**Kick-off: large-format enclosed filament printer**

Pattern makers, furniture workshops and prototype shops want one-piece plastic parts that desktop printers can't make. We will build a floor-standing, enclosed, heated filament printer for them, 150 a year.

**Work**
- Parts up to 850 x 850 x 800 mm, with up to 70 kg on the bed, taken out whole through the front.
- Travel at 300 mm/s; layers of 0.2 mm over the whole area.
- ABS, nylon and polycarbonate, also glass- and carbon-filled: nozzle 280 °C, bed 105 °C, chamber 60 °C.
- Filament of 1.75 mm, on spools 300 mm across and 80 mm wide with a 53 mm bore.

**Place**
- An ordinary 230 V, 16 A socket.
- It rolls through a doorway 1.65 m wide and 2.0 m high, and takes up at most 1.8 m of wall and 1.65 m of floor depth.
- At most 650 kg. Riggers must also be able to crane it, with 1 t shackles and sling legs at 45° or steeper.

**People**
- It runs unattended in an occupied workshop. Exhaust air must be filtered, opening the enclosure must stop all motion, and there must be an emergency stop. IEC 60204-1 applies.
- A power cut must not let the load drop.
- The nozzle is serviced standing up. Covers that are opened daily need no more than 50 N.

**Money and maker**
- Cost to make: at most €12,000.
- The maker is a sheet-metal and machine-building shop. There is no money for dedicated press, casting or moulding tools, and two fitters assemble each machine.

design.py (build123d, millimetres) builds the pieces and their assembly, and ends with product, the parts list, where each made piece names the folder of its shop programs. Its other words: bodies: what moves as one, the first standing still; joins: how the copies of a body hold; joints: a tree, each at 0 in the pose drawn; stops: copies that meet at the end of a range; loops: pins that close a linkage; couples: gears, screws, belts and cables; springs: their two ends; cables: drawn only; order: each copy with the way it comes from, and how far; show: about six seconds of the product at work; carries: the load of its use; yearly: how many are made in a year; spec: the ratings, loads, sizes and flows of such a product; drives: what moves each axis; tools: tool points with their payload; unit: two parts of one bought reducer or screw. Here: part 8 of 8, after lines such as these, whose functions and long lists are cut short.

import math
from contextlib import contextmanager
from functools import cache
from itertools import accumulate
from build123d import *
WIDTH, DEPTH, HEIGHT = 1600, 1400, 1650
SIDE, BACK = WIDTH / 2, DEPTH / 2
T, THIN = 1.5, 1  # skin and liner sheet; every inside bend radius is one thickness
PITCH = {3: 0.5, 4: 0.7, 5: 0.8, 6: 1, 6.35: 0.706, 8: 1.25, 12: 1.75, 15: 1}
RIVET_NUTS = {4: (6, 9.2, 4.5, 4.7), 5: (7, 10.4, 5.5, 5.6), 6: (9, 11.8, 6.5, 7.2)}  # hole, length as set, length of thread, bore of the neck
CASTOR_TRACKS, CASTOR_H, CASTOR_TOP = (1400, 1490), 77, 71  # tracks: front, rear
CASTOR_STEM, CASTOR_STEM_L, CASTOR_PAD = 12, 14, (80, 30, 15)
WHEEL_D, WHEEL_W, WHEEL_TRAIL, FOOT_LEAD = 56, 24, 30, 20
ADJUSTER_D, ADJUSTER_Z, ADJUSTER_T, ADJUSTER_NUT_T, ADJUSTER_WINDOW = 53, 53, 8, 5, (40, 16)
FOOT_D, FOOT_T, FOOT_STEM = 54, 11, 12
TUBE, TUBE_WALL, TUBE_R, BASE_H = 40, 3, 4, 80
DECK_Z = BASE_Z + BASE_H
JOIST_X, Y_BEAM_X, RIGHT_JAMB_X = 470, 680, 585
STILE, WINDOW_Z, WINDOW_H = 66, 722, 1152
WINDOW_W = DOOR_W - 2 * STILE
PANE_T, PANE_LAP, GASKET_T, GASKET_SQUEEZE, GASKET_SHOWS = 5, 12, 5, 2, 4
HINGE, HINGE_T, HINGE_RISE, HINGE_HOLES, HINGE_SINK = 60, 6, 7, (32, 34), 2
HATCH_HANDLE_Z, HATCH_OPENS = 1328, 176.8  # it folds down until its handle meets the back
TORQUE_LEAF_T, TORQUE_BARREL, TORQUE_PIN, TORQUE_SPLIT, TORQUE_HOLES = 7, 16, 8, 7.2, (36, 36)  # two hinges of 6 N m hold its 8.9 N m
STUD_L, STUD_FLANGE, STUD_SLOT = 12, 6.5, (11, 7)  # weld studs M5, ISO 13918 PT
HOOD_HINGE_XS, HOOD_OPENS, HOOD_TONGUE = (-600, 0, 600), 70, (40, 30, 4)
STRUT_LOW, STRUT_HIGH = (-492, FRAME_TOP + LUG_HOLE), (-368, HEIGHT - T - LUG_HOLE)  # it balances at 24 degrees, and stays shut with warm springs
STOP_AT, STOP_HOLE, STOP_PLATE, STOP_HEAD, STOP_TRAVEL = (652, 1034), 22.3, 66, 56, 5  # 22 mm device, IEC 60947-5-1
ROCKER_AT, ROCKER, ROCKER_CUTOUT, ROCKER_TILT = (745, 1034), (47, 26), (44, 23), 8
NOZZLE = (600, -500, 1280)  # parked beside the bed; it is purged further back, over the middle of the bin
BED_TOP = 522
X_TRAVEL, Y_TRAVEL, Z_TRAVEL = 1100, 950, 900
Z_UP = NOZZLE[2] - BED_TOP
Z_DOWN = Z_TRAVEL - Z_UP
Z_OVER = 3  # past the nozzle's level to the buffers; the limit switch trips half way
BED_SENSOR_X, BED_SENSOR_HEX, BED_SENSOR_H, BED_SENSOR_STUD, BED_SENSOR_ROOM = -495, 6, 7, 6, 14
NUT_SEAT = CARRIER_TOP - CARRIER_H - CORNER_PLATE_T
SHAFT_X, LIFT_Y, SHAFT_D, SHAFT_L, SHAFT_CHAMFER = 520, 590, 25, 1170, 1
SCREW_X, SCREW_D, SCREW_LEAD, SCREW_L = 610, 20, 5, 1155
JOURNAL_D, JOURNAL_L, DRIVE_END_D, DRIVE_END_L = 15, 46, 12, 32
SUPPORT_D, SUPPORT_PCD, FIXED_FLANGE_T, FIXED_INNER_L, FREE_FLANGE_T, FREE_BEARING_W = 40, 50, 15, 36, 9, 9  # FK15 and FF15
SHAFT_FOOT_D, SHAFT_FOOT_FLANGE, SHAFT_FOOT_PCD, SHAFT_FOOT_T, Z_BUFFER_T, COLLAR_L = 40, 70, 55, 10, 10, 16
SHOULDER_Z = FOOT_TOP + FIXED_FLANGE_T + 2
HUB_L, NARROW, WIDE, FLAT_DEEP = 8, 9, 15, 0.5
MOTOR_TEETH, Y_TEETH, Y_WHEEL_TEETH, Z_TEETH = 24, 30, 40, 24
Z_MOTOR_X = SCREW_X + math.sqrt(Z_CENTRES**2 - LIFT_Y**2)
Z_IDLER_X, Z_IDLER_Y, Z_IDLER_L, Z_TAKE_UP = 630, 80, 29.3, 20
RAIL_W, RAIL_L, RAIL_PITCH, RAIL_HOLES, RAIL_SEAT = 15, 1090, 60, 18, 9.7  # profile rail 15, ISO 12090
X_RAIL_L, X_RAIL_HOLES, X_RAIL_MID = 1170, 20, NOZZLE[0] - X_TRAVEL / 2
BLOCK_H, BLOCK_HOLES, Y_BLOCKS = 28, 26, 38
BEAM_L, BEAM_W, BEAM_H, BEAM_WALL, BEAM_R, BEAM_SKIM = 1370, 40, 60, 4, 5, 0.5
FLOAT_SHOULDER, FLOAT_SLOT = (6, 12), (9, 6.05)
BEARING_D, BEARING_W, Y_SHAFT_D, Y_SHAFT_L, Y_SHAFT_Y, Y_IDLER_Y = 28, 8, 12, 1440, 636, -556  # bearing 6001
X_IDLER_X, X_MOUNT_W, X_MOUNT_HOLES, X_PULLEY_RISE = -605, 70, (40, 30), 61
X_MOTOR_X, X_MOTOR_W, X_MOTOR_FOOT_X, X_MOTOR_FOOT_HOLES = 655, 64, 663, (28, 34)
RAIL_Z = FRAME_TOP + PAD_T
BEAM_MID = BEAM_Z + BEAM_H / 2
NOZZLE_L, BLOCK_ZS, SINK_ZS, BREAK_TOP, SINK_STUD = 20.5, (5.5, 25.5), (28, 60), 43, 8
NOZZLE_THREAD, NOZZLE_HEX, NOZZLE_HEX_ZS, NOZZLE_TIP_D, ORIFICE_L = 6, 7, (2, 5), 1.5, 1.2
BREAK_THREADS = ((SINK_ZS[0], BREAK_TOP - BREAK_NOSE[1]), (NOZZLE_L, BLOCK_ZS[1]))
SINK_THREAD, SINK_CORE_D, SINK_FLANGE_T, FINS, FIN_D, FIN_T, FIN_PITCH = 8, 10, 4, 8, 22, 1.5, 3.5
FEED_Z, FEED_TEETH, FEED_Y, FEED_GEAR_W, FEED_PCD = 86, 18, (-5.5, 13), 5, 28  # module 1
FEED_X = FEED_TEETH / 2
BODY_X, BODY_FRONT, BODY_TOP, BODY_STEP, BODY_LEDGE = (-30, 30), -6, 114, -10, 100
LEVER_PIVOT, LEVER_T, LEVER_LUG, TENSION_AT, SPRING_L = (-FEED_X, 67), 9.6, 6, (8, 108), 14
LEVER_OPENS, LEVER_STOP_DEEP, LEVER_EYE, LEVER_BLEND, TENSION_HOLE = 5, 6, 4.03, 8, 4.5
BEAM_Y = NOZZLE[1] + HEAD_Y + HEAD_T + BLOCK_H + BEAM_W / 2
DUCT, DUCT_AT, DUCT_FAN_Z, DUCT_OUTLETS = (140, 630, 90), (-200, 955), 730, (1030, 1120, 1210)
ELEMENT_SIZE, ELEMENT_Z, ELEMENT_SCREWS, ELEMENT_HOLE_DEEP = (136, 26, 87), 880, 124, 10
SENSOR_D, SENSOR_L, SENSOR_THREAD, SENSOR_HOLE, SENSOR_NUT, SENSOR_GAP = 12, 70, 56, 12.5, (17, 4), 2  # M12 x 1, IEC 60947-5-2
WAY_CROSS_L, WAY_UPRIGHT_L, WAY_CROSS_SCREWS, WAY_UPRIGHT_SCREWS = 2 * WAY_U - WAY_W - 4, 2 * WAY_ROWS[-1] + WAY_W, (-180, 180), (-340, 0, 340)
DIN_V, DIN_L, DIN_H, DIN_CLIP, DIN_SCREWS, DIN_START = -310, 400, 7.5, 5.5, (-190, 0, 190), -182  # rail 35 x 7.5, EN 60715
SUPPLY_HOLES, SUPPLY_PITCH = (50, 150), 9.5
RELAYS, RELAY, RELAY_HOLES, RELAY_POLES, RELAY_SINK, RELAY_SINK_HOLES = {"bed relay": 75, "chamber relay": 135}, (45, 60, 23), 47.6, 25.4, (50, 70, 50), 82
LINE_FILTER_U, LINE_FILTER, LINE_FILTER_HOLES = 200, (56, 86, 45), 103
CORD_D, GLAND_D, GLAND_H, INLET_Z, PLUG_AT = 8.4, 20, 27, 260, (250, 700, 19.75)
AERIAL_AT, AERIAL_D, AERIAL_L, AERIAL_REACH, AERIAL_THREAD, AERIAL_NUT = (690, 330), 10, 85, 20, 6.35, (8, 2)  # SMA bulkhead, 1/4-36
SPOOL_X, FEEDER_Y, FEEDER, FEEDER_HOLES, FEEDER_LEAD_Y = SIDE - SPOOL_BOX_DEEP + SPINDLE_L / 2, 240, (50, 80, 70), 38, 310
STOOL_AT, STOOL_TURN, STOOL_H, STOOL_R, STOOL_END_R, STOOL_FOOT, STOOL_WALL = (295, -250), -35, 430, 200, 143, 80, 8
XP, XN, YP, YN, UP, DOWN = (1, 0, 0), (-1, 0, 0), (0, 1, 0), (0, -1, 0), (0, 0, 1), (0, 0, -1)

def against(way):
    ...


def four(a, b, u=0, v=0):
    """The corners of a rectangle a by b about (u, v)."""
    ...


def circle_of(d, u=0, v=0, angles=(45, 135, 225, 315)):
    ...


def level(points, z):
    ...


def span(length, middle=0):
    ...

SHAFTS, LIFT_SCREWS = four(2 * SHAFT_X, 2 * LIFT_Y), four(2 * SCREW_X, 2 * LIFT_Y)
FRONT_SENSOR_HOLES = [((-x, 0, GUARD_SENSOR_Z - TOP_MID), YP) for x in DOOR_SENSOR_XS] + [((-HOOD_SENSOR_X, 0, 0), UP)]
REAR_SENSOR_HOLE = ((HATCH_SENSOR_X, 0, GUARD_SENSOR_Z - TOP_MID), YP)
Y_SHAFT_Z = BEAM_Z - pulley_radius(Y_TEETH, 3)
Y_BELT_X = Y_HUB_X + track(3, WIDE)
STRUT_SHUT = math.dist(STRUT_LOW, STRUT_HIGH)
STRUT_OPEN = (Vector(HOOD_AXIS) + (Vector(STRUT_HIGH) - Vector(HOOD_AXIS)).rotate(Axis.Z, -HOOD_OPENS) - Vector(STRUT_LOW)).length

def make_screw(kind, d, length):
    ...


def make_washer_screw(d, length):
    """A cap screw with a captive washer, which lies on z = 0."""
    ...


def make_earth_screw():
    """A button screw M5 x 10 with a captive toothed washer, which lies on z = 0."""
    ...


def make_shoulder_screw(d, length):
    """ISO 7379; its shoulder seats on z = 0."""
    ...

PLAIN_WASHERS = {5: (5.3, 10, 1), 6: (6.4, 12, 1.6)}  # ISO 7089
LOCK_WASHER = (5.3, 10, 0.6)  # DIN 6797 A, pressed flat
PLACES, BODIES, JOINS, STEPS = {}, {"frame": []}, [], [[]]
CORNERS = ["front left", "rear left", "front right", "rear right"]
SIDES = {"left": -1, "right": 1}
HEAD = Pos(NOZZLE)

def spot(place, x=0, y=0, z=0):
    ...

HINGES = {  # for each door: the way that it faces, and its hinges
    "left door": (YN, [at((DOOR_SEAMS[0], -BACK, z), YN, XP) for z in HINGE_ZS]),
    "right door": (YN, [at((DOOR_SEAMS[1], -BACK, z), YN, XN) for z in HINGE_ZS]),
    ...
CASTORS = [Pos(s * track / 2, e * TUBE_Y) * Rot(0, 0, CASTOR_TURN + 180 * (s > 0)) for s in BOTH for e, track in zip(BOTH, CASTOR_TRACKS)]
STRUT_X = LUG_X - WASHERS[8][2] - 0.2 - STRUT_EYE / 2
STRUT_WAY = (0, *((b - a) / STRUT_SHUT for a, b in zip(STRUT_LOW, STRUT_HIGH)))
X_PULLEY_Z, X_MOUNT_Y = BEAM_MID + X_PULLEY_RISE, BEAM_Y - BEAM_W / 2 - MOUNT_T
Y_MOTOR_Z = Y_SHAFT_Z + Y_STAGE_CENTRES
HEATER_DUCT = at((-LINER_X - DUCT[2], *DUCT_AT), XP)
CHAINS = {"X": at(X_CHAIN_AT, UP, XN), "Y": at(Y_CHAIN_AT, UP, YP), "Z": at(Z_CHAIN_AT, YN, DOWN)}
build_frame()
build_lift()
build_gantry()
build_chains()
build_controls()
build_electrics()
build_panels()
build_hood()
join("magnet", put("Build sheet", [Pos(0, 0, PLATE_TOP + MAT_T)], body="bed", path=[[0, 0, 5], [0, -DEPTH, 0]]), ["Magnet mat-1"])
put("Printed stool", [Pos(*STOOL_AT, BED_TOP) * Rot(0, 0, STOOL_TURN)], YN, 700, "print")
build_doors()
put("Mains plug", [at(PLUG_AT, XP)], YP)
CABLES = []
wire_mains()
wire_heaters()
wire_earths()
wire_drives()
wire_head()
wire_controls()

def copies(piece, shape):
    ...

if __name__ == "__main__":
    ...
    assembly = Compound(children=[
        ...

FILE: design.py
        *copies("Cap screw M4x25", make_screw("Cap", 4, 25)),  # Cap screw M4x25
        *copies("Cap screw M5x10", make_screw("Cap", 5, 10)),  # Cap screw M5x10
        *copies("Cap screw M5x12", make_screw("Cap", 5, 12)),  # Cap screw M5x12
        *copies("Cap screw M5x16", make_screw("Cap", 5, 16)),  # Cap screw M5x16
        *copies("Cap screw M5x20", make_screw("Cap", 5, 20)),  # Cap screw M5x20
        *copies("Cap screw M5x25", make_screw("Cap", 5, 25)),  # Cap screw M5x25
        *copies("Cap screw M5x30", make_screw("Cap", 5, 30)),  # Cap screw M5x30
        *copies("Cap screw M5x50", make_screw("Cap", 5, 50)),  # Cap screw M5x50
        *copies("Cap screw M6x16", make_screw("Cap", 6, 16)),  # Cap screw M6x16
        *copies("Cap screw M6x20", make_screw("Cap", 6, 20)),  # Cap screw M6x20
        *copies("Cap screw M6x25", make_screw("Cap", 6, 25)),  # Cap screw M6x25
        *copies("Washer screw M5x12", make_washer_screw(5, 12)),  # Washer screw M5x12
        *copies("Washer screw M5x20", make_washer_screw(5, 20)),  # Washer screw M5x20
        *copies("Washer screw M6x16", make_washer_screw(6, 16)),  # Washer screw M6x16
        *copies("Washer screw M6x20", make_washer_screw(6, 20)),  # Washer screw M6x20
        *copies("Earth screw", make_earth_screw()),  # Earth screw
        *copies("Countersunk screw M3x8", make_screw("Countersunk", 3, 8)),  # Countersunk screw M3x8
        *copies("Countersunk screw M3x10", make_screw("Countersunk", 3, 10)),  # Countersunk screw M3x10
        *copies("Countersunk screw M4x10", make_screw("Countersunk", 4, 10)),  # Countersunk screw M4x10
        *copies("Countersunk screw M4x16", make_screw("Countersunk", 4, 16)),  # Countersunk screw M4x16
        *copies("Countersunk screw M5x30", make_screw("Countersunk", 5, 30)),  # Countersunk screw M5x30
        *copies("Countersunk screw M6x16", make_screw("Countersunk", 6, 16)),  # Countersunk screw M6x16
        *copies("Set screw M3x4", make_screw("Set", 3, 4)),  # Set screw M3x4
        *copies("Set screw M4x5", make_screw("Set", 4, 5)),  # Set screw M4x5
        *copies("Set screw M5x6", make_screw("Set", 5, 6)),  # Set screw M5x6
        *copies("Set screw M6x8", make_screw("Set", 6, 8)),  # Set screw M6x8
        *copies("Shoulder screw 4x10", make_shoulder_screw(4, 10)),  # Shoulder screw 4x10
        *copies("Shoulder screw 6x12", make_shoulder_screw(*FLOAT_SHOULDER)),  # Shoulder screw 6x12
        *copies("Shoulder screw 8x12", make_shoulder_screw(8, 12)),  # Shoulder screw 8x12
        *copies("Shoulder screw 8x25", make_shoulder_screw(8, 25)),  # Shoulder screw 8x25
        *copies("Shoulder screw 8x30", make_shoulder_screw(8, 30)),  # Shoulder screw 8x30
    ])


# ---------------------------------------------------------------- The product

STEEL, SHEET, ALLOY = "mild steel S235", "steel DC01", "aluminium 6061-T6"
PAINT, BLACK, ANODISED = "#454545 paint", "black paint", "black anodised"
GALVANISED, FOAM, SPONGE = "galvanised steel DX51D", "foam", "black rubber"  # the foam is self-adhesive EPDM for 150 C
STANDARDS = {"Cap": "ISO4762", "Button": "ISO7380", "Countersunk": "ISO10642", "Set": "ISO4026"}
CASTOR_UNIT = "levelling castor, wheel 56, stem M12 x 14, 250 kg"
HINGE_UNIT = "die-cast surface hinge 60 x 60, for M5"
TORQUE_HINGE_UNIT = "torque hinge 60 x 60, left, 6 N m, for M6"
STRUT_UNIT = "gas spring with eyes 8/18, stroke 160, length 405, 200 N, damped both ways"
SCREEN_UNIT = "snap-in touch panel 6 inch, cut-out 138 x 94, 24 V 4 W"
STOP_UNIT = "emergency stop button 22 mm, 56 mm head, twist release, 2 NC"
ROCKER_UNIT = "lit rocker switch 47 x 26, cut-out 44 x 23, 2-pole, 20 A, 230 V"
SCREW_UNIT = "ball screw and nut 20 x 5, thread 1155 long, 15.2 kN"
FIXED_UNIT = "fixed screw support FK15, flange 63, pilot 40"
FREE_UNIT = "free screw support FF15, flange 63, pilot 40"
RAIL_UNIT, X_RAIL_UNIT = (f"profile rail and carriage 15, standard, {length} long, 11.4 kN" for length in (RAIL_L, X_RAIL_L))
Z_MOTOR_UNIT = "NEMA stepper motor 34, 86 x 80, D shaft 14, 4.5 N m, 48 V, with power-off brake 4 N m 24 V"
AXIS_MOTOR_UNIT = "closed-loop NEMA stepper motor 23, 56 x 76, D shaft 8, 1.9 N m, 48 V, with encoder"
FEED_MOTOR_UNIT = "NEMA stepper motor 17, 42 x 34, 0.26 N m, 24 V, with planetary gearbox 5:1, D shaft 8"
RAIL_TERMINAL_UNIT = "feed-through screw terminal for rail 35, 4 mm2 32 A"
EARTH_TERMINAL_UNIT = "earth rail terminal 4 mm2, bonded to the rail"
LINE_FILTER_UNIT = "mains line filter 230 V 16 A, chassis mount"
CHAIN_UNITS = {axis: f"drag chain 18 x 37 inside, R 48, travel {travel}" for axis, travel in zip(CHAINS, (X_TRAVEL, Y_TRAVEL, Z_TRAVEL))}


def made(name, material, finish, **more):
    return {name: {"folder": name.lower().replace(" ", "_"), "material": material, "finish": finish, **more}}


def bought(name, material, finish, grams, **more):
    return {"bought": name, "material": material, "finish": finish, "grams": grams, **more}


def thread(male, d, start, end, pitch=None):
    return {"male": male, "d": d, "pitch": pitch or PITCH[d], "from": start, "to": end}


def upright_thread(male, d, z0, z1):
    return thread(male, d, (0, 0, z0), (0, 0, z1))


def tapped(d, points, depth):
    return [thread(False, d, (x, y, z), (x, y, z - depth)) for x, y, z in points]


def washer_screw(d, length, grams):
    shank = upright_thread(True, d, 0, PLAIN_WASHERS[d][2] - length)
    return bought(f"socket cap screw M{d} x {length} with captive washer, ISO 10644, 8.8", "steel", "black steel", grams, threads=[shank])


def rivet_nut(d, grams):
    _, length, threaded, _ = RIVET_NUTS[d]
    name = f"blind rivet nut M{d}, small countersunk head, sheet 0.5-3, steel"
    return bought(name, "mild steel", "zinc steel", grams, set=True, threads=[upright_thread(False, d, threaded - length, -length)])


def sensor_thread(point, way):
    start, end = (tuple(Vector(point) - Vector(way) * (TUBE / 2 - v)) for v in (TUBE_WALL, 0))
    return thread(False, SENSOR_D, start, end, 1)


def hub_thread(d, bore, hub):
    return [thread(False, d, (bore / 2, 0, HUB_L / 2), (hub / 2, 0, HUB_L / 2))]


def hinge(body, point, axis, on="frame", **more):
    return {"name": body, "type": "hinge", "on": on, "moves": body, "at": point, "axis": axis, **more}


def slide(name, body, point, axis, reach, on="frame", **more):
    return {"name": name, "type": "slide", "on": on, "moves": body, "at": point, "axis": axis, "range": reach, **more}


def door_hinge(door, opens, holds_by, rise=HINGE_RISE):
    place = HINGES[door][1][0]
    return hinge(door, spot(place, z=rise), against(Plane(place).y_dir), range=[0, opens], holds_by=holds_by)


def belted(follows, drive, between, belt_copy, **more):
    return {"follows": follows, "drive": drive, "between": between, "belt": belt_copy, **more}


def over_stool(angle):
    """The nozzle on the rim of the print's top layer."""
    x, y = circle_of(2 * STOOL_END_R, *STOOL_AT, [angle])[0]
    return {"x axis": round(x - NOZZLE[0]), "y axis": round(y - NOZZLE[1])}


product = {
    "name": "Large-format enclosed filament printer",
    "yearly": 150,
    "pieces": {
        **made("Corner upright", STEEL, PAINT),
        **made("Upright cap", SHEET, PAINT),
        **made("Jamb", STEEL, PAINT),
        **made("Base cross rail", STEEL, PAINT),
        **made("Base rail", STEEL, PAINT),
        **made("Top front rail", STEEL, PAINT, threads=[sensor_thread(*hole) for hole in FRONT_SENSOR_HOLES]),
        **made("Top rear rail", STEEL, PAINT, threads=[sensor_thread(*REAR_SENSOR_HOLE)]),
        **made("Top side rail", STEEL, PAINT),
        **made("Y beam", STEEL, PAINT),
        **made("Rail pad", STEEL, PAINT),
        **made("Castor pad", STEEL, PAINT, threads=[upright_thread(False, CASTOR_STEM, 0, CASTOR_PAD[2])]),
        **made("Weld boss", STEEL, PAINT),
        **made("Nut plate", STEEL, PAINT),
        **made("Strut lug", STEEL, PAINT),
        **made("Lifting lug", STEEL, PAINT),
        **made("Catch post", ALLOY, ANODISED),
        **made("Left post", SHEET, PAINT),
        **made("Control post", SHEET, PAINT),
        **made("Left panel", SHEET, PAINT),
        **made("Right panel", SHEET, PAINT),
        **made("Back panel", SHEET, PAINT),
        **made("Hatch skin", SHEET, PAINT),
        **made("Hatch frame", SHEET, PAINT),
        **made("Belt guard", SHEET, PAINT),
        **made("Left liner", SHEET, PAINT),
        **made("Right liner", SHEET, PAINT),
        **made("Electrics cover", SHEET, PAINT),
        **made("Spool box", SHEET, PAINT),
        **made("Spool door", SHEET, PAINT),
        **made("Left door skin", SHEET, PAINT),
        **made("Right door skin", SHEET, PAINT),
        **made("Door frame", SHEET, PAINT),
        **made("Hood front", SHEET, PAINT),
        **made("Hood middle", SHEET, PAINT),
        **made("Hood rear", SHEET, PAINT),
        **made("Front roof", SHEET, PAINT),
        **made("Rear roof", SHEET, PAINT),
        **made("Floor", SHEET, BLACK),
        **made("Floor cover", SHEET, BLACK),
        **made("Debris tray", SHEET, BLACK),
        **made("Purge bin", SHEET, BLACK),
        **made("Spool spindle", "acetal (POM)", "black plastic"),
        **made("Pane gasket", FOAM, SPONGE),
        **made("Hood window", "PC", "#141414 plastic"),
        **made("Hood handle", STEEL, "#3c3c3c paint"),
        **made("Hatch handle", STEEL, BLACK, folder="hood_handle"),
        **made("Handle post", ALLOY, ANODISED),
        **made("Z motor plate", STEEL, BLACK),
        **made("Z idler slide", STEEL, "zinc steel"),
        **made("Draw block", ALLOY, ANODISED),
        **made("Carrier cross tube", STEEL, BLACK),
        **made("Carrier tube", STEEL, BLACK),
        **made("Carrier corner", STEEL, BLACK),
        **made("Foot plate", ALLOY, ANODISED),
        **made("Top plate", ALLOY, ANODISED),
        **made("Shaft foot", ALLOY, ANODISED),
        **made("End plate", ALLOY, ANODISED),
        **made("Floating end plate", ALLOY, ANODISED),
        **made("Belt clamp", ALLOY, ANODISED),
        **made("Bearing block", ALLOY, ANODISED),
        **made("Bearing cap", SHEET, "zinc steel"),
        **made("Idler block", ALLOY, ANODISED),
        **made("Y motor mount", ALLOY, ANODISED),
        **made("Y motor plate", ALLOY, ANODISED),
        **made("X motor mount", ALLOY, ANODISED),
        **made("X idler mount", ALLOY, ANODISED),
        **made("Head plate", ALLOY, ANODISED),
        **made("Belt seat", ALLOY, ANODISED),
        **made("Extruder body", ALLOY, ANODISED, threads=[upright_thread(False, SINK_THREAD, SINK_ZS[1], SINK_ZS[1] + SINK_STUD)]),
        **made("Guide shaft", "hardened shaft steel", "chrome"),
        **made("Y shaft", "hardened shaft steel", "chrome"),
        **made("Z buffer", "rubber PU", "black rubber"),
        **made("Bed pan", "aluminium 5052-H32", "aluminium"),
        **made("Junction box", "aluminium 5052-H32", "aluminium"),
        **made("Bed pillar", "stainless steel 303", "stainless steel"),
        **made("Spring guide", "stainless steel 303", "stainless steel"),
        **made("Bed insulation", "felt", "grey felt"),
        **made("Bed plate", "aluminium tooling plate", "aluminium"),
        **made("Build sheet", "spring steel", "#3a3d48 paint"),
        **made("Beam", STEEL, BLACK),
        **made("Feed lever", ALLOY, "aluminium"),
        **made("Idler pin", "phosphor bronze", "bronze"),
        **made("Filament guide", "stainless steel 303", "stainless steel"),
        **made("Feed roller", "tool steel O1", "steel"),
        **made("Feed gear", "steel C45", "blackened steel"),
        **made("Feed spring", "spring steel", "steel"),
        **made("Fan bracket", "aluminium 5052-H32", ANODISED),
        **made("Heat sink", ALLOY, "aluminium", threads=[upright_thread(True, SINK_THREAD, SINK_ZS[1], SINK_ZS[1] + SINK_STUD), upright_thread(False, NOZZLE_THREAD, SINK_ZS[0], BREAK_TOP)]),
        **made("Heat break", "titanium grade 5", "titanium", threads=[upright_thread(True, NOZZLE_THREAD, *zs) for zs in BREAK_THREADS]),
        **made("Heater block", "copper", "nickel", threads=[upright_thread(False, NOZZLE_THREAD, *BLOCK_ZS)]),
        **made("Nozzle", "tool steel O1", "steel", threads=[upright_thread(True, NOZZLE_THREAD, BLOCK_ZS[0], NOZZLE_L)]),
        **made("Cooling duct", "PA12", "#d8404a plastic"),
        **made("Left bay lid", SHEET, PAINT),
        **made("Right bay lid", SHEET, PAINT),
        **made("Back liner", SHEET, PAINT),
        **made("Liner boss", STEEL, PAINT),
        **made("Hatch boss", STEEL, PAINT),
        **made("Liner frame", SHEET, PAINT),
        **made("Plate boss", STEEL, PAINT),
        **made("Filter box", SHEET, PAINT),
        **made("Filter cover", SHEET, PAINT),
        **made("Left insulation", FOAM, SPONGE),
        **made("Right insulation", FOAM, SPONGE),
        **made("Back insulation", FOAM, SPONGE),
        **made("Roof insulation", FOAM, SPONGE),
        **made("Hood side insulation", FOAM, SPONGE),
        **made("Hood back insulation", FOAM, SPONGE),
        **made("Heater duct", GALVANISED, "zinc steel"),
        **made("Electrical plate", ALLOY, "aluminium"),
        **made("Control board", "FR4", "green"),
        **made("Cable trunk", SHEET, BLACK),
        **made("X chain tray", "aluminium 5052-H32", "aluminium"),
        **made("Y chain tray", SHEET, BLACK),
        **made("Tray leg", SHEET, BLACK),
        **made("Head chain bracket", SHEET, BLACK),
        **made("Beam chain bracket", SHEET, BLACK),
        **made("Bed chain bracket", SHEET, BLACK),
        **made("Wall chain bracket", SHEET, BLACK),
        **made("Switch bracket", SHEET, BLACK),
        **made("Probe bracket", SHEET, BLACK),
        "Castor plate": bought(CASTOR_UNIT, "mild steel", "zinc steel", 90, threads=[upright_thread(True, CASTOR_STEM, CASTOR_H, CASTOR_H + CASTOR_STEM_L)]),
        "Castor body": bought(CASTOR_UNIT, "die-cast aluminium", "#e4dccf paint", 420),
        "Castor wheel": bought(CASTOR_UNIT, "pa6", "black plastic", 65),
        "Castor thumbwheel": bought(CASTOR_UNIT, "pa6", "#d2491a plastic", 20, threads=[upright_thread(False, FOOT_STEM, 0, ADJUSTER_T)]),
        "Castor nut": bought(CASTOR_UNIT, "mild steel", "zinc steel", 70, threads=[upright_thread(False, FOOT_STEM, 0, ADJUSTER_NUT_T)]),
        "Castor axle": bought(CASTOR_UNIT, "steel", "blackened steel", 18),
        "Castor foot": bought(CASTOR_UNIT, "mild steel", "black rubber", 110, threads=[upright_thread(True, FOOT_STEM, ADJUSTER_Z - ADJUSTER_NUT_T, ADJUSTER_Z + ADJUSTER_T)]),
        "Hinge fixed leaf": bought(HINGE_UNIT, "zinc", BLACK, 65),
        "Hinge moving leaf": bought(HINGE_UNIT, "zinc", BLACK, 55),
        "Torque hinge fixed leaf": bought(TORQUE_HINGE_UNIT, "zinc", BLACK, 125),
        "Torque hinge moving leaf": bought(TORQUE_HINGE_UNIT, "zinc", BLACK, 83),
        "Flush pull": bought("flush pull 43 x 103 with undercut grip", "zinc", "#383838 paint", 100, inside=BLACK),
        "Pot magnet": bought("countersunk pot magnet 20 x 4, 20 N, 120 C", "steel", "nickel", 8),
        "Pane": bought(f"grey toughened glass {WINDOW_W + 2 * PANE_LAP:g} x {WINDOW_H + 2 * PANE_LAP} x {PANE_T}", "glass", "#20223a clear", 7830),
        "Door seal": bought("self-adhesive silicone lip seal 10 x 5, joined to a frame", "silicone", "black rubber", 135),
        "Meeting seal": bought("self-adhesive silicone lip seal 10 x 5", "silicone", "black rubber", 35),
        "Hood side seal": bought("self-adhesive silicone sponge strip 27 x 4.5", "foam", "black rubber", 34),
        "Hood edge seal": bought("self-adhesive silicone sponge strip 6 x 4.5", "foam", "black rubber", 3.7),
        "Hood front seal": bought("self-adhesive silicone leaf seal 30 x 5.5", "silicone", "black rubber", 110),
        "Hood rear seal": bought("self-adhesive silicone sponge strip 29 x 4.5", "foam", "black rubber", 60),
        "Hood seam seal": bought("self-adhesive silicone sponge edge strip 10 x 5.5", "foam", "black rubber", 38),
        "Gas spring tube": bought(STRUT_UNIT, "mild steel", BLACK, 130),
        "Gas spring rod": bought(STRUT_UNIT, "steel", "chrome", 90),
        "Screen housing": bought(SCREEN_UNIT, "pc-abs v0", "#303030 plastic", 200),
        "Screen glass": bought(SCREEN_UNIT, "glass", "#a9c8dc paint", 40),
        "Stop plate": bought("emergency stop legend plate 66, hole 22", "aluminium", "aluminium", 16),
        "Stop body": bought(STOP_UNIT, "pa6", "black plastic", 14, threads=[thread(True, 22, (0, 0, -13), (0, 0, -0.5), 1.5)]),
        "Stop head": bought(STOP_UNIT, "pa6", "red plastic", 25),
        "Stop nut": bought(STOP_UNIT, "pa6", "grey plastic", 4, threads=[thread(False, 22, (0, 0, -T - 6), (0, 0, -T), 1.5)]),
        "Stop contacts": bought(STOP_UNIT, "pa6", "grey plastic", 28),
        "Rocker housing": bought(ROCKER_UNIT, "pa66", "#8c1410 plastic", 15),
        "Rocker": bought(ROCKER_UNIT, "pc", "#a81812 plastic", 5),
        "Ball screw": bought(SCREW_UNIT, "bearing steel", "blackened steel", 2750, threads=[upright_thread(True, JOURNAL_D, -JOURNAL_L, -FIXED_INNER_L)]),
        "Ball nut": bought(SCREW_UNIT, "bearing steel", "grey steel", 338),
        "Fixed support": bought(FIXED_UNIT, "steel C45", "blackened steel", 228),
        "Fixed support inner": bought(FIXED_UNIT, "bearing steel", "ground steel", 37),
        "Free support": bought(FREE_UNIT, "steel C45", "blackened steel", 119),
        "Free support bearing": bought(FREE_UNIT, "bearing steel", "ground steel", 31),
        "Lock nut": bought("precision lock nut M15 x 1, 25 x 8, radial screws", "alloy steel 42CrMo4", "blackened steel", 19, threads=[upright_thread(False, JOURNAL_D, 0, 8)]),
        "Ball bush": bought("linear ball bush 25 x 40 x 59, flanged, 980 N", "bearing steel", "ground steel", 340),
        "Stop collar": bought("shaft collar DIN 705 A 25, zinc plated", "steel", "zinc steel", 95, threads=[thread(False, 6, (-SHAFT_D / 2, 0, COLLAR_L / 2), (-20, 0, COLLAR_L / 2))]),
        "Bed heater": bought("silicone heater mat 230 V 1800 W with thermostat 130 C and thermal fuse 141 C", "silicone", "#b5482a plastic", 2000),
        "Bed sensor": bought("screw-in temperature sensor NTC 100k, stud M3 x 6", "brass", "brass", 1.8, threads=[upright_thread(True, 3, 0, -BED_SENSOR_STUD)]),
        "Bed disc springs": bought("12 disc springs DIN 2093 B 20, 20 x 10.2 x 0.8, in series, dry lubricated", "spring steel", "blackened spring steel", 17.5),
        "Magnet mat": bought("self-adhesive flexible ferrite magnet, sheet 1.5, to 150 C", "ferrite magnet", "black rubber", 7330),
        "Printed stool": bought("printed work: drum stool 400 x 430", "PLA", "white plastic", 4500, prop=True),
        "Z motor": bought(Z_MOTOR_UNIT, "laminated steel", BLACK, 3000),
        "Z motor shaft": bought(Z_MOTOR_UNIT, "steel", "ground steel", 80),
        "Axis motor": bought(AXIS_MOTOR_UNIT, "laminated steel", BLACK, 1150),
        "Axis motor shaft": bought(AXIS_MOTOR_UNIT, "steel", "ground steel", 20),
        "Feed motor": bought(FEED_MOTOR_UNIT, "laminated steel", BLACK, 400, threads=tapped(3, level(circle_of(FEED_PCD), 0), 6)),
        "Feed motor shaft": bought(FEED_MOTOR_UNIT, "steel", "ground steel", 20),
        "Screw pulley": bought("timing pulley HTD 5M, 24 teeth, 9 mm belt, bore 12", ALLOY, "aluminium", 45, threads=hub_thread(5, DRIVE_END_D, 27)),
        "Z motor pulley": bought("twin timing pulley HTD 5M, 24 teeth, two 9 mm belts, bore 14", ALLOY, "aluminium", 70, threads=hub_thread(5, 14, 27)),
        "Motor pulley": bought("timing pulley HTD 3M, 24 teeth, 9 mm belt, bore 8", ALLOY, "aluminium", 16, threads=hub_thread(4, 8, 18)),
        "Y wheel": bought("timing pulley HTD 3M, 40 teeth, 9 mm belt, bore 12", ALLOY, "aluminium", 40, threads=hub_thread(4, Y_SHAFT_D, 22)),
        "Y pulley": bought("timing pulley HTD 3M, 30 teeth, 15 mm belt, bore 12", ALLOY, "aluminium", 30, threads=hub_thread(4, Y_SHAFT_D, 22)),
        "Y idler": bought("toothed idler HTD 3M on ball bearings, 30 teeth, 15 mm belt, bore 8", ALLOY, "aluminium", 38),
        "Z idler": bought("toothed idler HTD 5M on ball bearings, 24 teeth, 9 mm belt, bore 8", ALLOY, "aluminium", 50),
        "X idler": bought("toothed idler HTD 3M on ball bearings, 24 teeth, 9 mm belt, bore 8", ALLOY, "aluminium", 20),
        "Z belt": bought("timing belt round-tooth 5 mm, 9 wide, endless, 1350 long, 270 teeth", "rubber", "black rubber", 40, flexible=True),
        "Y belt": bought("timing belt round-tooth 3 mm, 15 wide, ends joined in the clamp, 2474 long", "rubber", "black rubber", 85, flexible=True),
        "Y motor belt": bought("timing belt round-tooth 3 mm, 9 wide, endless, 240 long, 80 teeth", "rubber", "black rubber", 5, flexible=True),
        "X belt": bought("timing belt round-tooth 3 mm, 9 wide, ends joined in the clamp, 2592 long", "rubber", "black rubber", 54, flexible=True),
        "Rail": bought(RAIL_UNIT, "bearing steel", "ground steel", 1580),
        "Carriage": bought(RAIL_UNIT, "bearing steel", "ground steel", 180, threads=tapped(4, level(four(BLOCK_HOLES, BLOCK_HOLES), BLOCK_H), 5)),
        "X rail": bought(X_RAIL_UNIT, "bearing steel", "ground steel", 1700),
        "X carriage": bought(X_RAIL_UNIT, "bearing steel", "ground steel", 180, threads=tapped(4, level(four(BLOCK_HOLES, BLOCK_HOLES), BLOCK_H), 5)),
        "End buffer": bought("stop pin 12 x 34 with polyurethane sleeve, stud M5", "steel", "black rubber", 19, threads=[upright_thread(True, 5, 0, -8)]),
        "Beam disc springs": bought("4 disc springs DIN 2093 C 12.5, 12.5 x 6.2 x 0.35, in series", "spring steel", "blackened spring steel", 1),
        "Thumb screw": bought("knurled thumb screw DIN 653 M3 x 30", "steel", "zinc steel", 4, threads=[upright_thread(True, 3, 0, -30)]),
        "Heater cartridge": bought("cartridge heater 6 x 20, 24 V 60 W", "stainless steel", "stainless steel", 4),
        "Nozzle sensor": bought("temperature sensor PT1000, cartridge 3 x 15", "stainless steel", "stainless steel", 1),
        "Sink fan": bought("axial fan 30 x 30 x 10, 24 V 1 W", "pbt", "black plastic", 8),
        "Part blower": bought("radial blower 40 x 40 x 10, 24 V 2 W", "pbt", "black plastic", 12),
        "Heating element": bought("insulated finned PTC air heating element 230 V 900 W, self-limiting at 200 C, 136 x 87 x 26", "aluminium", "aluminium", 330, threads=tapped(4, [(x, 0, 0) for x in span(ELEMENT_SCREWS)], -ELEMENT_HOLE_DEEP)),
        "Cut-out": bought("bimetal thermal cut-out, 120 C, opens when hot, self-holding, reset by switching the mains off, 230 V 10 A", "phenolic", "black plastic", 6),
        "Chamber sensor": bought("air temperature sensor NTC 100k, sheath 4, M12 x 1", "stainless steel", "stainless steel", 22, threads=[thread(True, SENSOR_D, (0, 0, -8), (0, 0, 12), 1)]),
        "Case fan": bought("axial fan 120 x 120 x 25, 24 V 8 W, 190 m3/h, 105 Pa, for air to 85 C", "pbt", "black plastic", 172),
        "Filter blower": bought("radial blower 120 x 120 x 32, 24 V 16 W, 65 m3/h, 350 Pa, for air to 85 C", "pbt", "black plastic", 240),
        "Fan guard": bought("wire finger guard 120", "mild steel", "chrome", 35),
        "Filter cassette": bought("air filter cassette HEPA H13 with activated carbon, 196 x 156 x 96", "pp", "white plastic", 600),
        "Bay fan": bought("snap-in louvred fan with filter mat, 148 square, 55 m3/h, 230 V 19 W", "abs v0", "dark grey plastic", 1000),
        "Cross duct": bought(f"slotted wiring duct 40 x 60, {WAY_CROSS_L} long", "PVC", "grey plastic", 140),
        "Upright duct": bought(f"slotted wiring duct 40 x 60, {WAY_UPRIGHT_L} long", "PVC", "grey plastic", 230),
        "Cross duct lid": bought(f"wiring duct cover 40, {WAY_CROSS_L} long", "PVC", "grey plastic", 50),
        "Upright duct lid": bought(f"wiring duct cover 40, {WAY_UPRIGHT_L} long", "PVC", "grey plastic", 90),
        "DIN rail": bought(f"top-hat rail 35 x 7.5, EN 60715, {DIN_L} long", "mild steel", "zinc steel", 130),
        "End stop": bought("spring clip end stop for rail 35", "PA6-GF30 V0", "grey plastic", 6),
        "Rail terminal": bought(RAIL_TERMINAL_UNIT, "PA6-GF30 V0", "light grey plastic", 3.7),
        "Rail terminal bar": bought(RAIL_TERMINAL_UNIT, "brass", "tin", 5),
        "Earth terminal": bought(EARTH_TERMINAL_UNIT, "PA6-GF30 V0", "#9cc02a plastic", 4),
        "Earth terminal bar": bought(EARTH_TERMINAL_UNIT, "brass", "tin", 10),
        "Branch breaker": bought("circuit breaker 1-pole C10 230 V", "PA6-GF30 V0", "light grey plastic", 68),
        "Main breaker": bought("residual current circuit breaker 2-pole C16 30 mA 230 V", "PA6-GF30 V0", "light grey plastic", 190),
        "Contactor": bought("contactor 3-pole 25 A, coil 24 V DC", "PA6-GF30 V0", "light grey plastic", 254),
        "Safety relay": bought("safety relay 24 V, five two-channel inputs, two outputs, 45 wide", "PA6-GF30 V0", "yellow plastic", 300),
        "Temperature limiter": bought("safety temperature limiter for rail 35, PT1000, cut-out at 350 C or on a broken sensor, latching, 24 V, 22.5 wide", "PA6-GF30 V0", "light grey plastic", 150),
        "24 V supply": bought("fan-cooled switching power supply 230 V to 24 V 350 W, terminals in the middle", "aluminium", "aluminium", 760, threads=tapped(4, level(four(*SUPPLY_HOLES), 0), -5)),
        "48 V supply": bought("fan-cooled switching power supply 230 V to 48 V 600 W, terminals in the middle", "aluminium", "aluminium", 980, threads=tapped(4, level(four(*SUPPLY_HOLES), 0), -5)),
        "Relay sink": bought("finned heat sink 50 x 70 x 50, 2.5 K/W", "aluminium", ANODISED, 270, threads=tapped(4, [(0, y, RELAY_SINK[2]) for y in span(RELAY_HOLES)], 10)),
        "Solid-state relay": bought("zero-crossing solid state relay 230 V 25 A, control 24 V, 60 x 45 x 23", "pbt", "white plastic", 103),
        "Line filter": bought(LINE_FILTER_UNIT, "mild steel", "tin", 420, threads=tapped(5, [(0, 0, LINE_FILTER[2])], 12)),
        "Line filter terminal": bought(LINE_FILTER_UNIT, "PA6-GF30 V0", "black plastic", 6),
        "Closed-loop drive": bought("closed-loop stepper driver 48 V 5.6 A", "aluminium", BLACK, 290),
        "Stepper drive": bought("stepper driver 48 V 5.6 A", "aluminium", BLACK, 280),
        "Standoff": {"bought": "STANDOFF M3x12"},
        "X drag chain": bought(CHAIN_UNITS["X"], "pa6 glass filled", "black plastic", 290),
        "X chain end": bought(CHAIN_UNITS["X"], "pa6 glass filled", "black plastic", 11),
        "Y drag chain": bought(CHAIN_UNITS["Y"], "pa6 glass filled", "black plastic", 280),
        "Y chain end": bought(CHAIN_UNITS["Y"], "pa6 glass filled", "black plastic", 11),
        "Z drag chain": bought(CHAIN_UNITS["Z"], "pa6 glass filled", "black plastic", 265),
        "Z chain end": bought(CHAIN_UNITS["Z"], "pa6 glass filled", "black plastic", 11),
        "Proximity switch": bought("inductive sensor M12 x 70, flush, 4 mm, PNP 24 V, to 100 C", "brass", "nickel", 30, threads=[thread(True, SENSOR_D, (0, 0, 0), (0, 0, SENSOR_THREAD), 1)]),
        "Bed probe": bought("high-temperature inductive sensor M12 x 70, flush, 4 mm, PNP 24 V, to 150 C", "stainless steel", "stainless steel", 35, threads=[thread(True, SENSOR_D, (0, 0, 0), (0, 0, SENSOR_THREAD), 1)]),
        "Guard sensor": bought("inductive safety door interlock switch M12 x 70, flush, 4 mm, two channels, 24 V", "stainless steel", "stainless steel", 35, threads=[thread(True, SENSOR_D, (0, 0, 0), (0, 0, SENSOR_THREAD), 1)]),
        "Sensor nut": bought("thin nut M12 x 1, 17 across flats", "brass", "nickel", 4, threads=[thread(False, SENSOR_D, (0, 0, 0), (0, 0, SENSOR_NUT[1]), 1)]),
        "Lamp": bought("LED light bar 900 x 24 x 12, 24 V 14 W", "aluminium", "white plastic", 300),
        "Liner grommet": bought("rubber grommet for a 25 mm hole, 25 x 19, 1 mm panel", "silicone", "black rubber", 3, flexible=True),
        "Lid grommet": bought("rubber grommet for a 35 mm hole, 35 x 28, 1.5 mm panel", "silicone", "black rubber", 5, flexible=True),
        "Small grommet": bought("rubber grommet for a 16 mm hole, 16 x 12, 1.5 mm panel", "silicone", "black rubber", 1.5, flexible=True),
        "Cable clip": bought("self-adhesive tie mount 19 x 19 with cable tie", "pa6", "black plastic", 1.5),
        "Ring terminal": bought("crimp ring terminal M5, 1.5-2.5 mm2", "copper", "tin", 1),
        "Cable gland": bought("cable gland M20 x 1.5, cable 7 to 13 mm, nylon, IP68", "pa6", "black plastic", 13, threads=[thread(True, GLAND_D, (0, 0, 0), (0, 0, -9), 1.5)]),
        "Bed gland": bought("cable gland M20 x 1.5, cable 5 to 9 mm, nylon, IP68", "pa6", "black plastic", 13, threads=[thread(True, GLAND_D, (0, 0, 0), (0, 0, -9), 1.5)]),
        "Cord clamp": bought("cable clamp, P clip for a cord of 8.4, 12 wide, hole for M5", "pa6", "white plastic", 1),
        "Network socket": bought("RJ45 panel feed-through socket M20 x 1.5", "pa6", "black plastic", 14, threads=[thread(True, GLAND_D, (0, 0, 0), (0, 0, -30), 1.5)]),
        "Aerial": bought("angled stub aerial 2.4 GHz on an SMA bulkhead socket", "brass", "black plastic", 14, threads=[upright_thread(True, AERIAL_THREAD, 0, -AERIAL_D)]),
        "Aerial nut": bought("panel nut 1/4-36 for an SMA socket", "brass", "brass", 0.5, threads=[upright_thread(False, AERIAL_THREAD, 0, AERIAL_NUT[1])]),
        "Gland nut": bought("nylon lock nut M20 x 1.5", "pa6", "black plastic", 2, threads=[thread(False, GLAND_D, (0, 0, 0), (0, 0, 6), 1.5)]),
        "Mains plug": bought("straight moulded mains plug CEE 7/7, 230 V 16 A, on a cord of 3 x 1.5 mm2", "pvc", "black plastic", 377),
        "Spool": bought("spool of 1.75 filament, 300 x 80, bore 53", "PLA", "white plastic", 3600, prop=True),
        "Spool feeder": bought("enclosed filament buffer feeder 1.75 with run-out and jam sensor, 24 V 8 W, 40 N, push-in fitting 4", "abs", "black plastic", 320, threads=tapped(3, [(0, y, 0) for y in span(FEEDER_HOLES)], 7)),
        "Push fitting": bought("push-in fitting M6, 4 mm tube, straight, bored through", "brass", "nickel", 8, threads=[upright_thread(True, 6, 0, -5)]),
        "Weld stud": bought("weld stud M5 x 12, ISO 13918 PT, steel 4.8, copper plated", STEEL, "copper plated steel", 1.6, threads=[upright_thread(True, 5, 2, STUD_L)]),
        "Bearing outer ring": {"bought": "BEARING 6001"},
        "Bearing inner ring": {"bought": "BEARING 6001"},
        "Clinch nut": {"bought": "CLINCH M5"},
        "Nut M3": {"bought": "ISO4032 M3"},
        "Nut M4": {"bought": "ISO4032 M4"},
        "Nut M5": {"bought": "ISO4032 M5"},
        "Nut M6": {"bought": "ISO4032 M6"},
        "Rivet nut M4": rivet_nut(4, 1.1),
        "Rivet nut M5": rivet_nut(5, 1.6),
        "Rivet nut M6": rivet_nut(6, 3.3),
        "Hood spacer": bought("aluminium round spacer M5 x 4.5, plain, outside 10", "aluminium", "aluminium", 0.7),
        "Washer M8": {"bought": "ISO7089 M8"},
        "Plain washer M6": {"bought": "ISO7089 M6"},
        "Washer M5": bought("thick washer DIN 7349 M5, 15 x 2, stainless", "stainless steel", "stainless steel", 2.4),
        "Lock washer": bought("toothed lock washer DIN 6797 A M5, for the earth screws", "spring steel", "zinc steel", 0.2),
        "Dowel": {"bought": "ISO2338 2.5x10"},
        "Stop dowel": {"bought": "ISO2338 4x10"},
        "Circlip": bought("shaft circlip DIN 471 15 x 1, groove 14.3 x 1.1", "spring steel", "blackened spring steel", 0.718, flexible=True),
        "Shoulder screw 4x10": bought("shoulder screw 4 x 10, M3, 12.9", "steel", "black steel", 2.3, threads=[upright_thread(True, 3, 0, -7)]),
        "Shoulder screw 6x12": bought("shoulder screw 6 x 12, M5, ISO 7379, 12.9", "steel", "black steel", 6, threads=[upright_thread(True, 5, 0, -9.5)]),
        "Shoulder screw 8x12": bought("shoulder screw 8 x 12, M6, ISO 7379, 12.9", "steel", "black steel", 12, threads=[upright_thread(True, 6, 0, -11)]),
        "Shoulder screw 8x25": bought("shoulder screw 8 x 25, M6, ISO 7379, 12.9", "steel", "black steel", 17, threads=[upright_thread(True, 6, 0, -11)]),
        "Shoulder screw 8x30": bought("shoulder screw 8 x 30, M6, ISO 7379, 12.9", "steel", "black steel", 19, threads=[upright_thread(True, 6, 0, -11)]),
        "Washer screw M5x12": washer_screw(5, 12, 4),
        "Washer screw M5x20": washer_screw(5, 20, 5.1),
        "Washer screw M6x16": washer_screw(6, 16, 7),
        "Washer screw M6x20": washer_screw(6, 20, 7.8),
        "Earth screw": bought("button screw M5 x 10 with captive toothed lock washer, DIN 6900", "steel", "zinc steel", 2.6, threads=[upright_thread(True, 5, 0, LOCK_WASHER[2] - 10)]),
        **{name: {"bought": f"{STANDARDS[name.split()[0]]} {name.split()[-1]}", "finish": "stainless steel" if name.startswith(("Button", "Countersunk")) else "black steel"} for name in PLACES if name.split()[0] in STANDARDS},
    },
    "bodies": BODIES,
    "joins": JOINS,

    "joints": [
        slide("z axis", "bed", (SHAFT_X, -LIFT_Y, NUT_SEAT), UP, [-Z_DOWN, Z_UP + Z_OVER]),
        slide("y axis", "gantry", (Y_BEAM_X, BEAM_Y, RAIL_Z), YP, [0, Y_TRAVEL]),
        slide("x axis", "head", (NOZZLE[0], BEAM_Y - BEAM_W / 2, BEAM_MID), XP, [-X_TRAVEL, 0], "gantry"),
        hinge("feed", spot(HEAD, FEED_X, 0, FEED_Z), YN, "head"),
        hinge("feed lever", spot(HEAD, LEVER_PIVOT[0], BODY_FRONT, LEVER_PIVOT[1]), YN, "head", range=[0, LEVER_OPENS]),
        hinge("feed idler", spot(HEAD, -FEED_X, 0, FEED_Z), YN, "feed lever"),
        *[hinge(corner + " screw", (x, y, SHOULDER_Z), UP) for corner, (x, y) in zip(CORNERS, LIFT_SCREWS)],
        *[hinge(side + " z motor", (s * Z_MOTOR_X, 0, DECK_Z), UP) for side, s in SIDES.items()],
        *[hinge(corner + " z idler", (x, y, DECK_Z), UP) for corner, (x, y) in zip(CORNERS, four(2 * Z_IDLER_X, 2 * Z_IDLER_Y))],
        hinge("y shaft", (0, Y_SHAFT_Y, Y_SHAFT_Z), XN),
        hinge("y motor", (0, Y_SHAFT_Y, Y_MOTOR_Z), XN),
        *[hinge(side + " y idler", (s * Y_BELT_X, Y_IDLER_Y, Y_SHAFT_Z), XN) for side, s in SIDES.items()],
        hinge("x motor", (X_MOTOR_X, X_MOUNT_Y, X_PULLEY_Z), YN, "gantry"),
        hinge("x idler", (X_IDLER_X, X_MOUNT_Y, X_PULLEY_Z), YN, "gantry"),
        door_hinge("left door", 180, ["Pot magnet-1", "Door frame-1"]),
        door_hinge("right door", 160, ["Pot magnet-3", "Door frame-2"]),
        door_hinge("hatch", HATCH_OPENS, ["Torque hinge moving leaf-1", "Torque hinge fixed leaf-1"], TORQUE_BARREL / 2),
        door_hinge("spool door", 180, ["Pot magnet-7", "Spool door-1"]),
        door_hinge("hood", HOOD_OPENS, ["Gas spring tube-1", "Gas spring rod-1"]),
        *[hinge(side + " strut rod", (s * STRUT_X, *STRUT_LOW), XP) for side, s in SIDES.items()],
        *[slide(side + " strut", side + " strut tube", (s * STRUT_X, *STRUT_HIGH), STRUT_WAY, [0, STRUT_OPEN - STRUT_SHUT], side + " strut rod") for side, s in SIDES.items()],
        *[hinge(corner + " castor", spot(place, z=CASTOR_TOP), UP) for corner, place in zip(CORNERS, CASTORS)],
        *[hinge(corner + " wheel", spot(place, WHEEL_TRAIL, 0, WHEEL_D / 2), tuple(Plane(place).y_dir), corner + " castor") for corner, place in zip(CORNERS, CASTORS)],
        slide("stop button", "stop button", (STOP_AT[0], -BACK, STOP_AT[1]), YP, [0, STOP_TRAVEL], holds_by=["Stop head-1", "Stop body-1"]),
        hinge("rocker", (ROCKER_AT[0], -BACK, ROCKER_AT[1]), DOWN, range=[0, 2 * ROCKER_TILT], holds_by=["Rocker-1", "Rocker housing-1"]),
        slide("print", "print", (*STOOL_AT, BED_TOP), YN, [0, DEPTH], "bed", loose=True, after={"left door": 130, "right door": 130}),
    ],
    "stops": [
        {"joint": "z axis", "at": -Z_DOWN, "between": ["Ball bush-1", "Z buffer-1"]},
        {"joint": "z axis", "at": Z_UP + Z_OVER, "between": ["Bed plate-1", "Z buffer-5"]},
        {"joint": "y axis", "at": 0, "between": ["End plate-1", "End buffer-3"]},
        {"joint": "y axis", "at": Y_TRAVEL, "between": ["End plate-1", "End buffer-4"]},
        {"joint": "x axis", "at": -X_TRAVEL, "between": ["Head plate-1", "End buffer-5"]},
        {"joint": "x axis", "at": 0, "between": ["Head plate-1", "End buffer-6"]},
        {"joint": "feed lever", "at": 0, "between": ["Feed lever-1", "Extruder body-1"]},
        {"joint": "feed lever", "at": LEVER_OPENS, "between": ["Feed lever-1", "Stop dowel-1"]},
        {"joint": "hood", "at": HOOD_OPENS, "between": ["Gas spring tube-1", "Gas spring rod-1"]},
    ],
    "loops": [{"between": [side + " strut tube", "hood"], "at": (s * STRUT_X, *STRUT_HIGH), "axis": XP} for side, s in SIDES.items()],
    "couples": [
        {"follows": "front left screw", "drive": "z axis", "ratio": -360 / SCREW_LEAD, "between": ["Ball screw-1", "Ball nut-1"], "unit": True},
        {"follows": "front right screw", "drive": "z axis", "ratio": -360 / SCREW_LEAD, "between": ["Ball screw-3", "Ball nut-3"], "unit": True},
        belted("left z motor", "front left screw", ["Z motor pulley-1", "Screw pulley-1"], "Z belt-1"),
        belted("rear left screw", "left z motor", ["Screw pulley-2", "Z motor pulley-1"], "Z belt-2"),
        belted("right z motor", "front right screw", ["Z motor pulley-2", "Screw pulley-3"], "Z belt-3"),
        belted("rear right screw", "right z motor", ["Screw pulley-4", "Z motor pulley-2"], "Z belt-4"),
        *[belted(corner + " z idler", corner + " screw", [f"Z idler-{k}", f"Screw pulley-{k}"], f"Z belt-{k}") for k, corner in enumerate(CORNERS, 1)],
        belted("y shaft", "y axis", ["Y pulley-1", "Belt clamp-2"], "Y belt-1", ratio=360 / (3 * Y_TEETH)),
        belted("y motor", "y shaft", ["Motor pulley-2", "Y wheel-1"], "Y motor belt-1"),
        belted("left y idler", "y shaft", ["Y idler-1", "Y pulley-1"], "Y belt-1"),
        belted("right y idler", "y shaft", ["Y idler-2", "Y pulley-2"], "Y belt-2"),
        belted("x motor", "x axis", ["Motor pulley-1", "Belt clamp-1"], "X belt-1", ratio=360 / (3 * MOTOR_TEETH)),
        belted("x idler", "x motor", ["X idler-1", "Motor pulley-1"], "X belt-1"),
        {"follows": "feed idler", "drive": "feed", "ratio": -1, "between": ["Feed gear-2", "Feed gear-1"]},
    ],
    "springs": [
        {"copy": "Feed spring-1", "from": ["feed lever", spot(HEAD, BODY_STEP - LEVER_LUG, *TENSION_AT)], "to": ["head", spot(HEAD, BODY_STEP - LEVER_LUG - SPRING_L, *TENSION_AT)]},
    ],
    # Supplies
    #   230 V 16 A: plug, gland, terminals L and N, main breaker C16 with 30 mA trip, 2-pole rocker, line filter; then
    #     heater contactor, breaker C10, solid-state relay, sheathed cable in the Z chain, gland, junction box: bed mat, 7.8 A, with its thermal fuse
    #     heater contactor, breaker C10, solid-state relay, trunk, cut-out: chamber element, 3.9 A
    #     breaker C10: 24 V supply and bay fan, and through the motor contactor the 48 V supply, 3 A together
    #   48 V 12.5 A: closed-loop drives for X (Y chain) and Y (rear rail), each with motor and encoder cable; a drive for each Z motor
    #   24 V 14.6 A: safety relay, temperature limiter and control board, which has a fuse of 10 A; from the board
    #     through the heater contactor's third pole: nozzle cartridge, 2.5 A
    #     through the motor contactor's third pole: both Z brakes, the feed motor's driver and the spool feeder
    # Outputs of the board: step and direction to four drives; feed motor, nozzle cartridge (2.5 A), sink fan and two blowers through the
    #   Y and X chains; duct fan (trunk), filter fan (rear rail), lamp, screen, both solid-state relays; both Z brakes, through the motor contactor
    # Inputs of the board: nozzle sensor and probe (Y and X chains), bed sensor (Z chain), chamber sensor (trunk), X home (Y chain), Y home,
    #   Z top and bottom, run-out, and the safety relay's state. The screen is wired to the network socket and the aerial.
    # Safety relay: the stop button drops both contactors, which cuts every drive and heater; an open door, hood or hatch drops the motor
    #   contactor, which cuts every drive and closes the brakes. The sink fan runs on.
    # Temperature limiter: it reads a second sensor in the heater block, and at 350 C drops the heater contactor until it is reset.
    # Earth: terminals on the rail, then frame, bed plate, heater duct, line filter, supplies, hood, right panel and its cover; straps to the
    #   front doors, hood front and hatch; toothed washers on the left panel, the back panel and the hood's rear.
    # Filament: spool, feeder with run-out sensor, PTFE tube 4 x 2 through its own grommet and the Y and X chains, push-in fitting on the extruder.
    "cables": CABLES,
    # Rated: a third of each stepper's holding torque; peak: half of it.
    "drives": [
        {"joint": "x axis", "by": ["Axis motor-1", "Axis motor shaft-1"], "rated": 55, "peak": 80, "speed": 350, "brake": False},
        {"joint": "y axis", "by": ["Axis motor-2", "Axis motor shaft-2"], "rated": 70, "peak": 105, "speed": 350, "brake": False},
        {"joint": "z axis", "by": ["Z motor-1", "Z motor shaft-1"], "rated": 3300, "peak": 5000, "speed": 20, "brake": True},  # both motors together
        {"joint": "feed", "by": ["Feed motor-1", "Feed motor shaft-1"], "rated": 0.4, "peak": 0.6, "speed": 360, "brake": False},
    ],
    "tools": [{"on": "Build sheet-1", "at": (0, 0, BED_TOP), "payload_kg": 80}, {"on": "Nozzle-1", "at": NOZZLE, "payload_kg": 0}],
    "carries": [{"on": ["Build sheet-1"], "newtons": 800}],
    "order": STEPS[0],
    "show": [
        {"light": True, "seconds": 0.3},
        {"move": {"x axis": -800, "y axis": 600, "z axis": Z_UP - STOOL_H - 0.3}, "seconds": 1.2},
        {"move": over_stool(135), "seconds": 0.5},
        *[{"move": {**over_stool(135 + 45 * k), "feed": 90 * k}, "seconds": 0.25, "steady": True} for k in range(1, 9)],
        {"move": {"left door": 130, "right door": 130, "hood": HOOD_OPENS}, "seconds": 1.2},
        {"move": {"x axis": -X_TRAVEL, "y axis": Y_TRAVEL, "z axis": 100}, "seconds": 1},
        {"move": {"x axis": 0, "y axis": 0, "z axis": -Z_DOWN}, "seconds": 1.3},
    ],
    "spec": {
        "size": [WIDTH, DEPTH, HEIGHT],  # the cabinet, without hinges and handles
        "grams": 520000,
        "volts": 230,
        "watts": 3400,
        "hot": {"Heater cartridge-1": 320, "Bed heater-1": 120, "Heating element-1": 200},
        "flows": [{"of": "air", "bar": 0.001, "in": spot(HEATER_DUCT, 40, DUCT_FAN_Z - DUCT_AT[1], 60), "out": spot(HEATER_DUCT, 27, DUCT_OUTLETS[-1] - DUCT_AT[1], 85), "bore": 5}],
        "mates": [
            ["Castor pad-1", "M12"],
            ["X motor mount-1", "NEMA 23 mount"],
            ["Y motor plate-1", "NEMA 23 mount"],
            ["Z motor plate-1", "NEMA 34 mount"],
            ["Foot plate-1", "FK 15 mount"],
            ["Carrier corner-1", "nut housing 20"],
            ["Guide shaft-1", "rod LM25"],
            ["Rail pad-1", "rail bed 15"],
            ["Beam-1", "rail bed 15"],
            ["Head plate-1", "square block 15 table"],
            ["Bearing block-1", "housing seat 6001"],
            ["Control post-1", "22 hole"],
        ],
    },
}
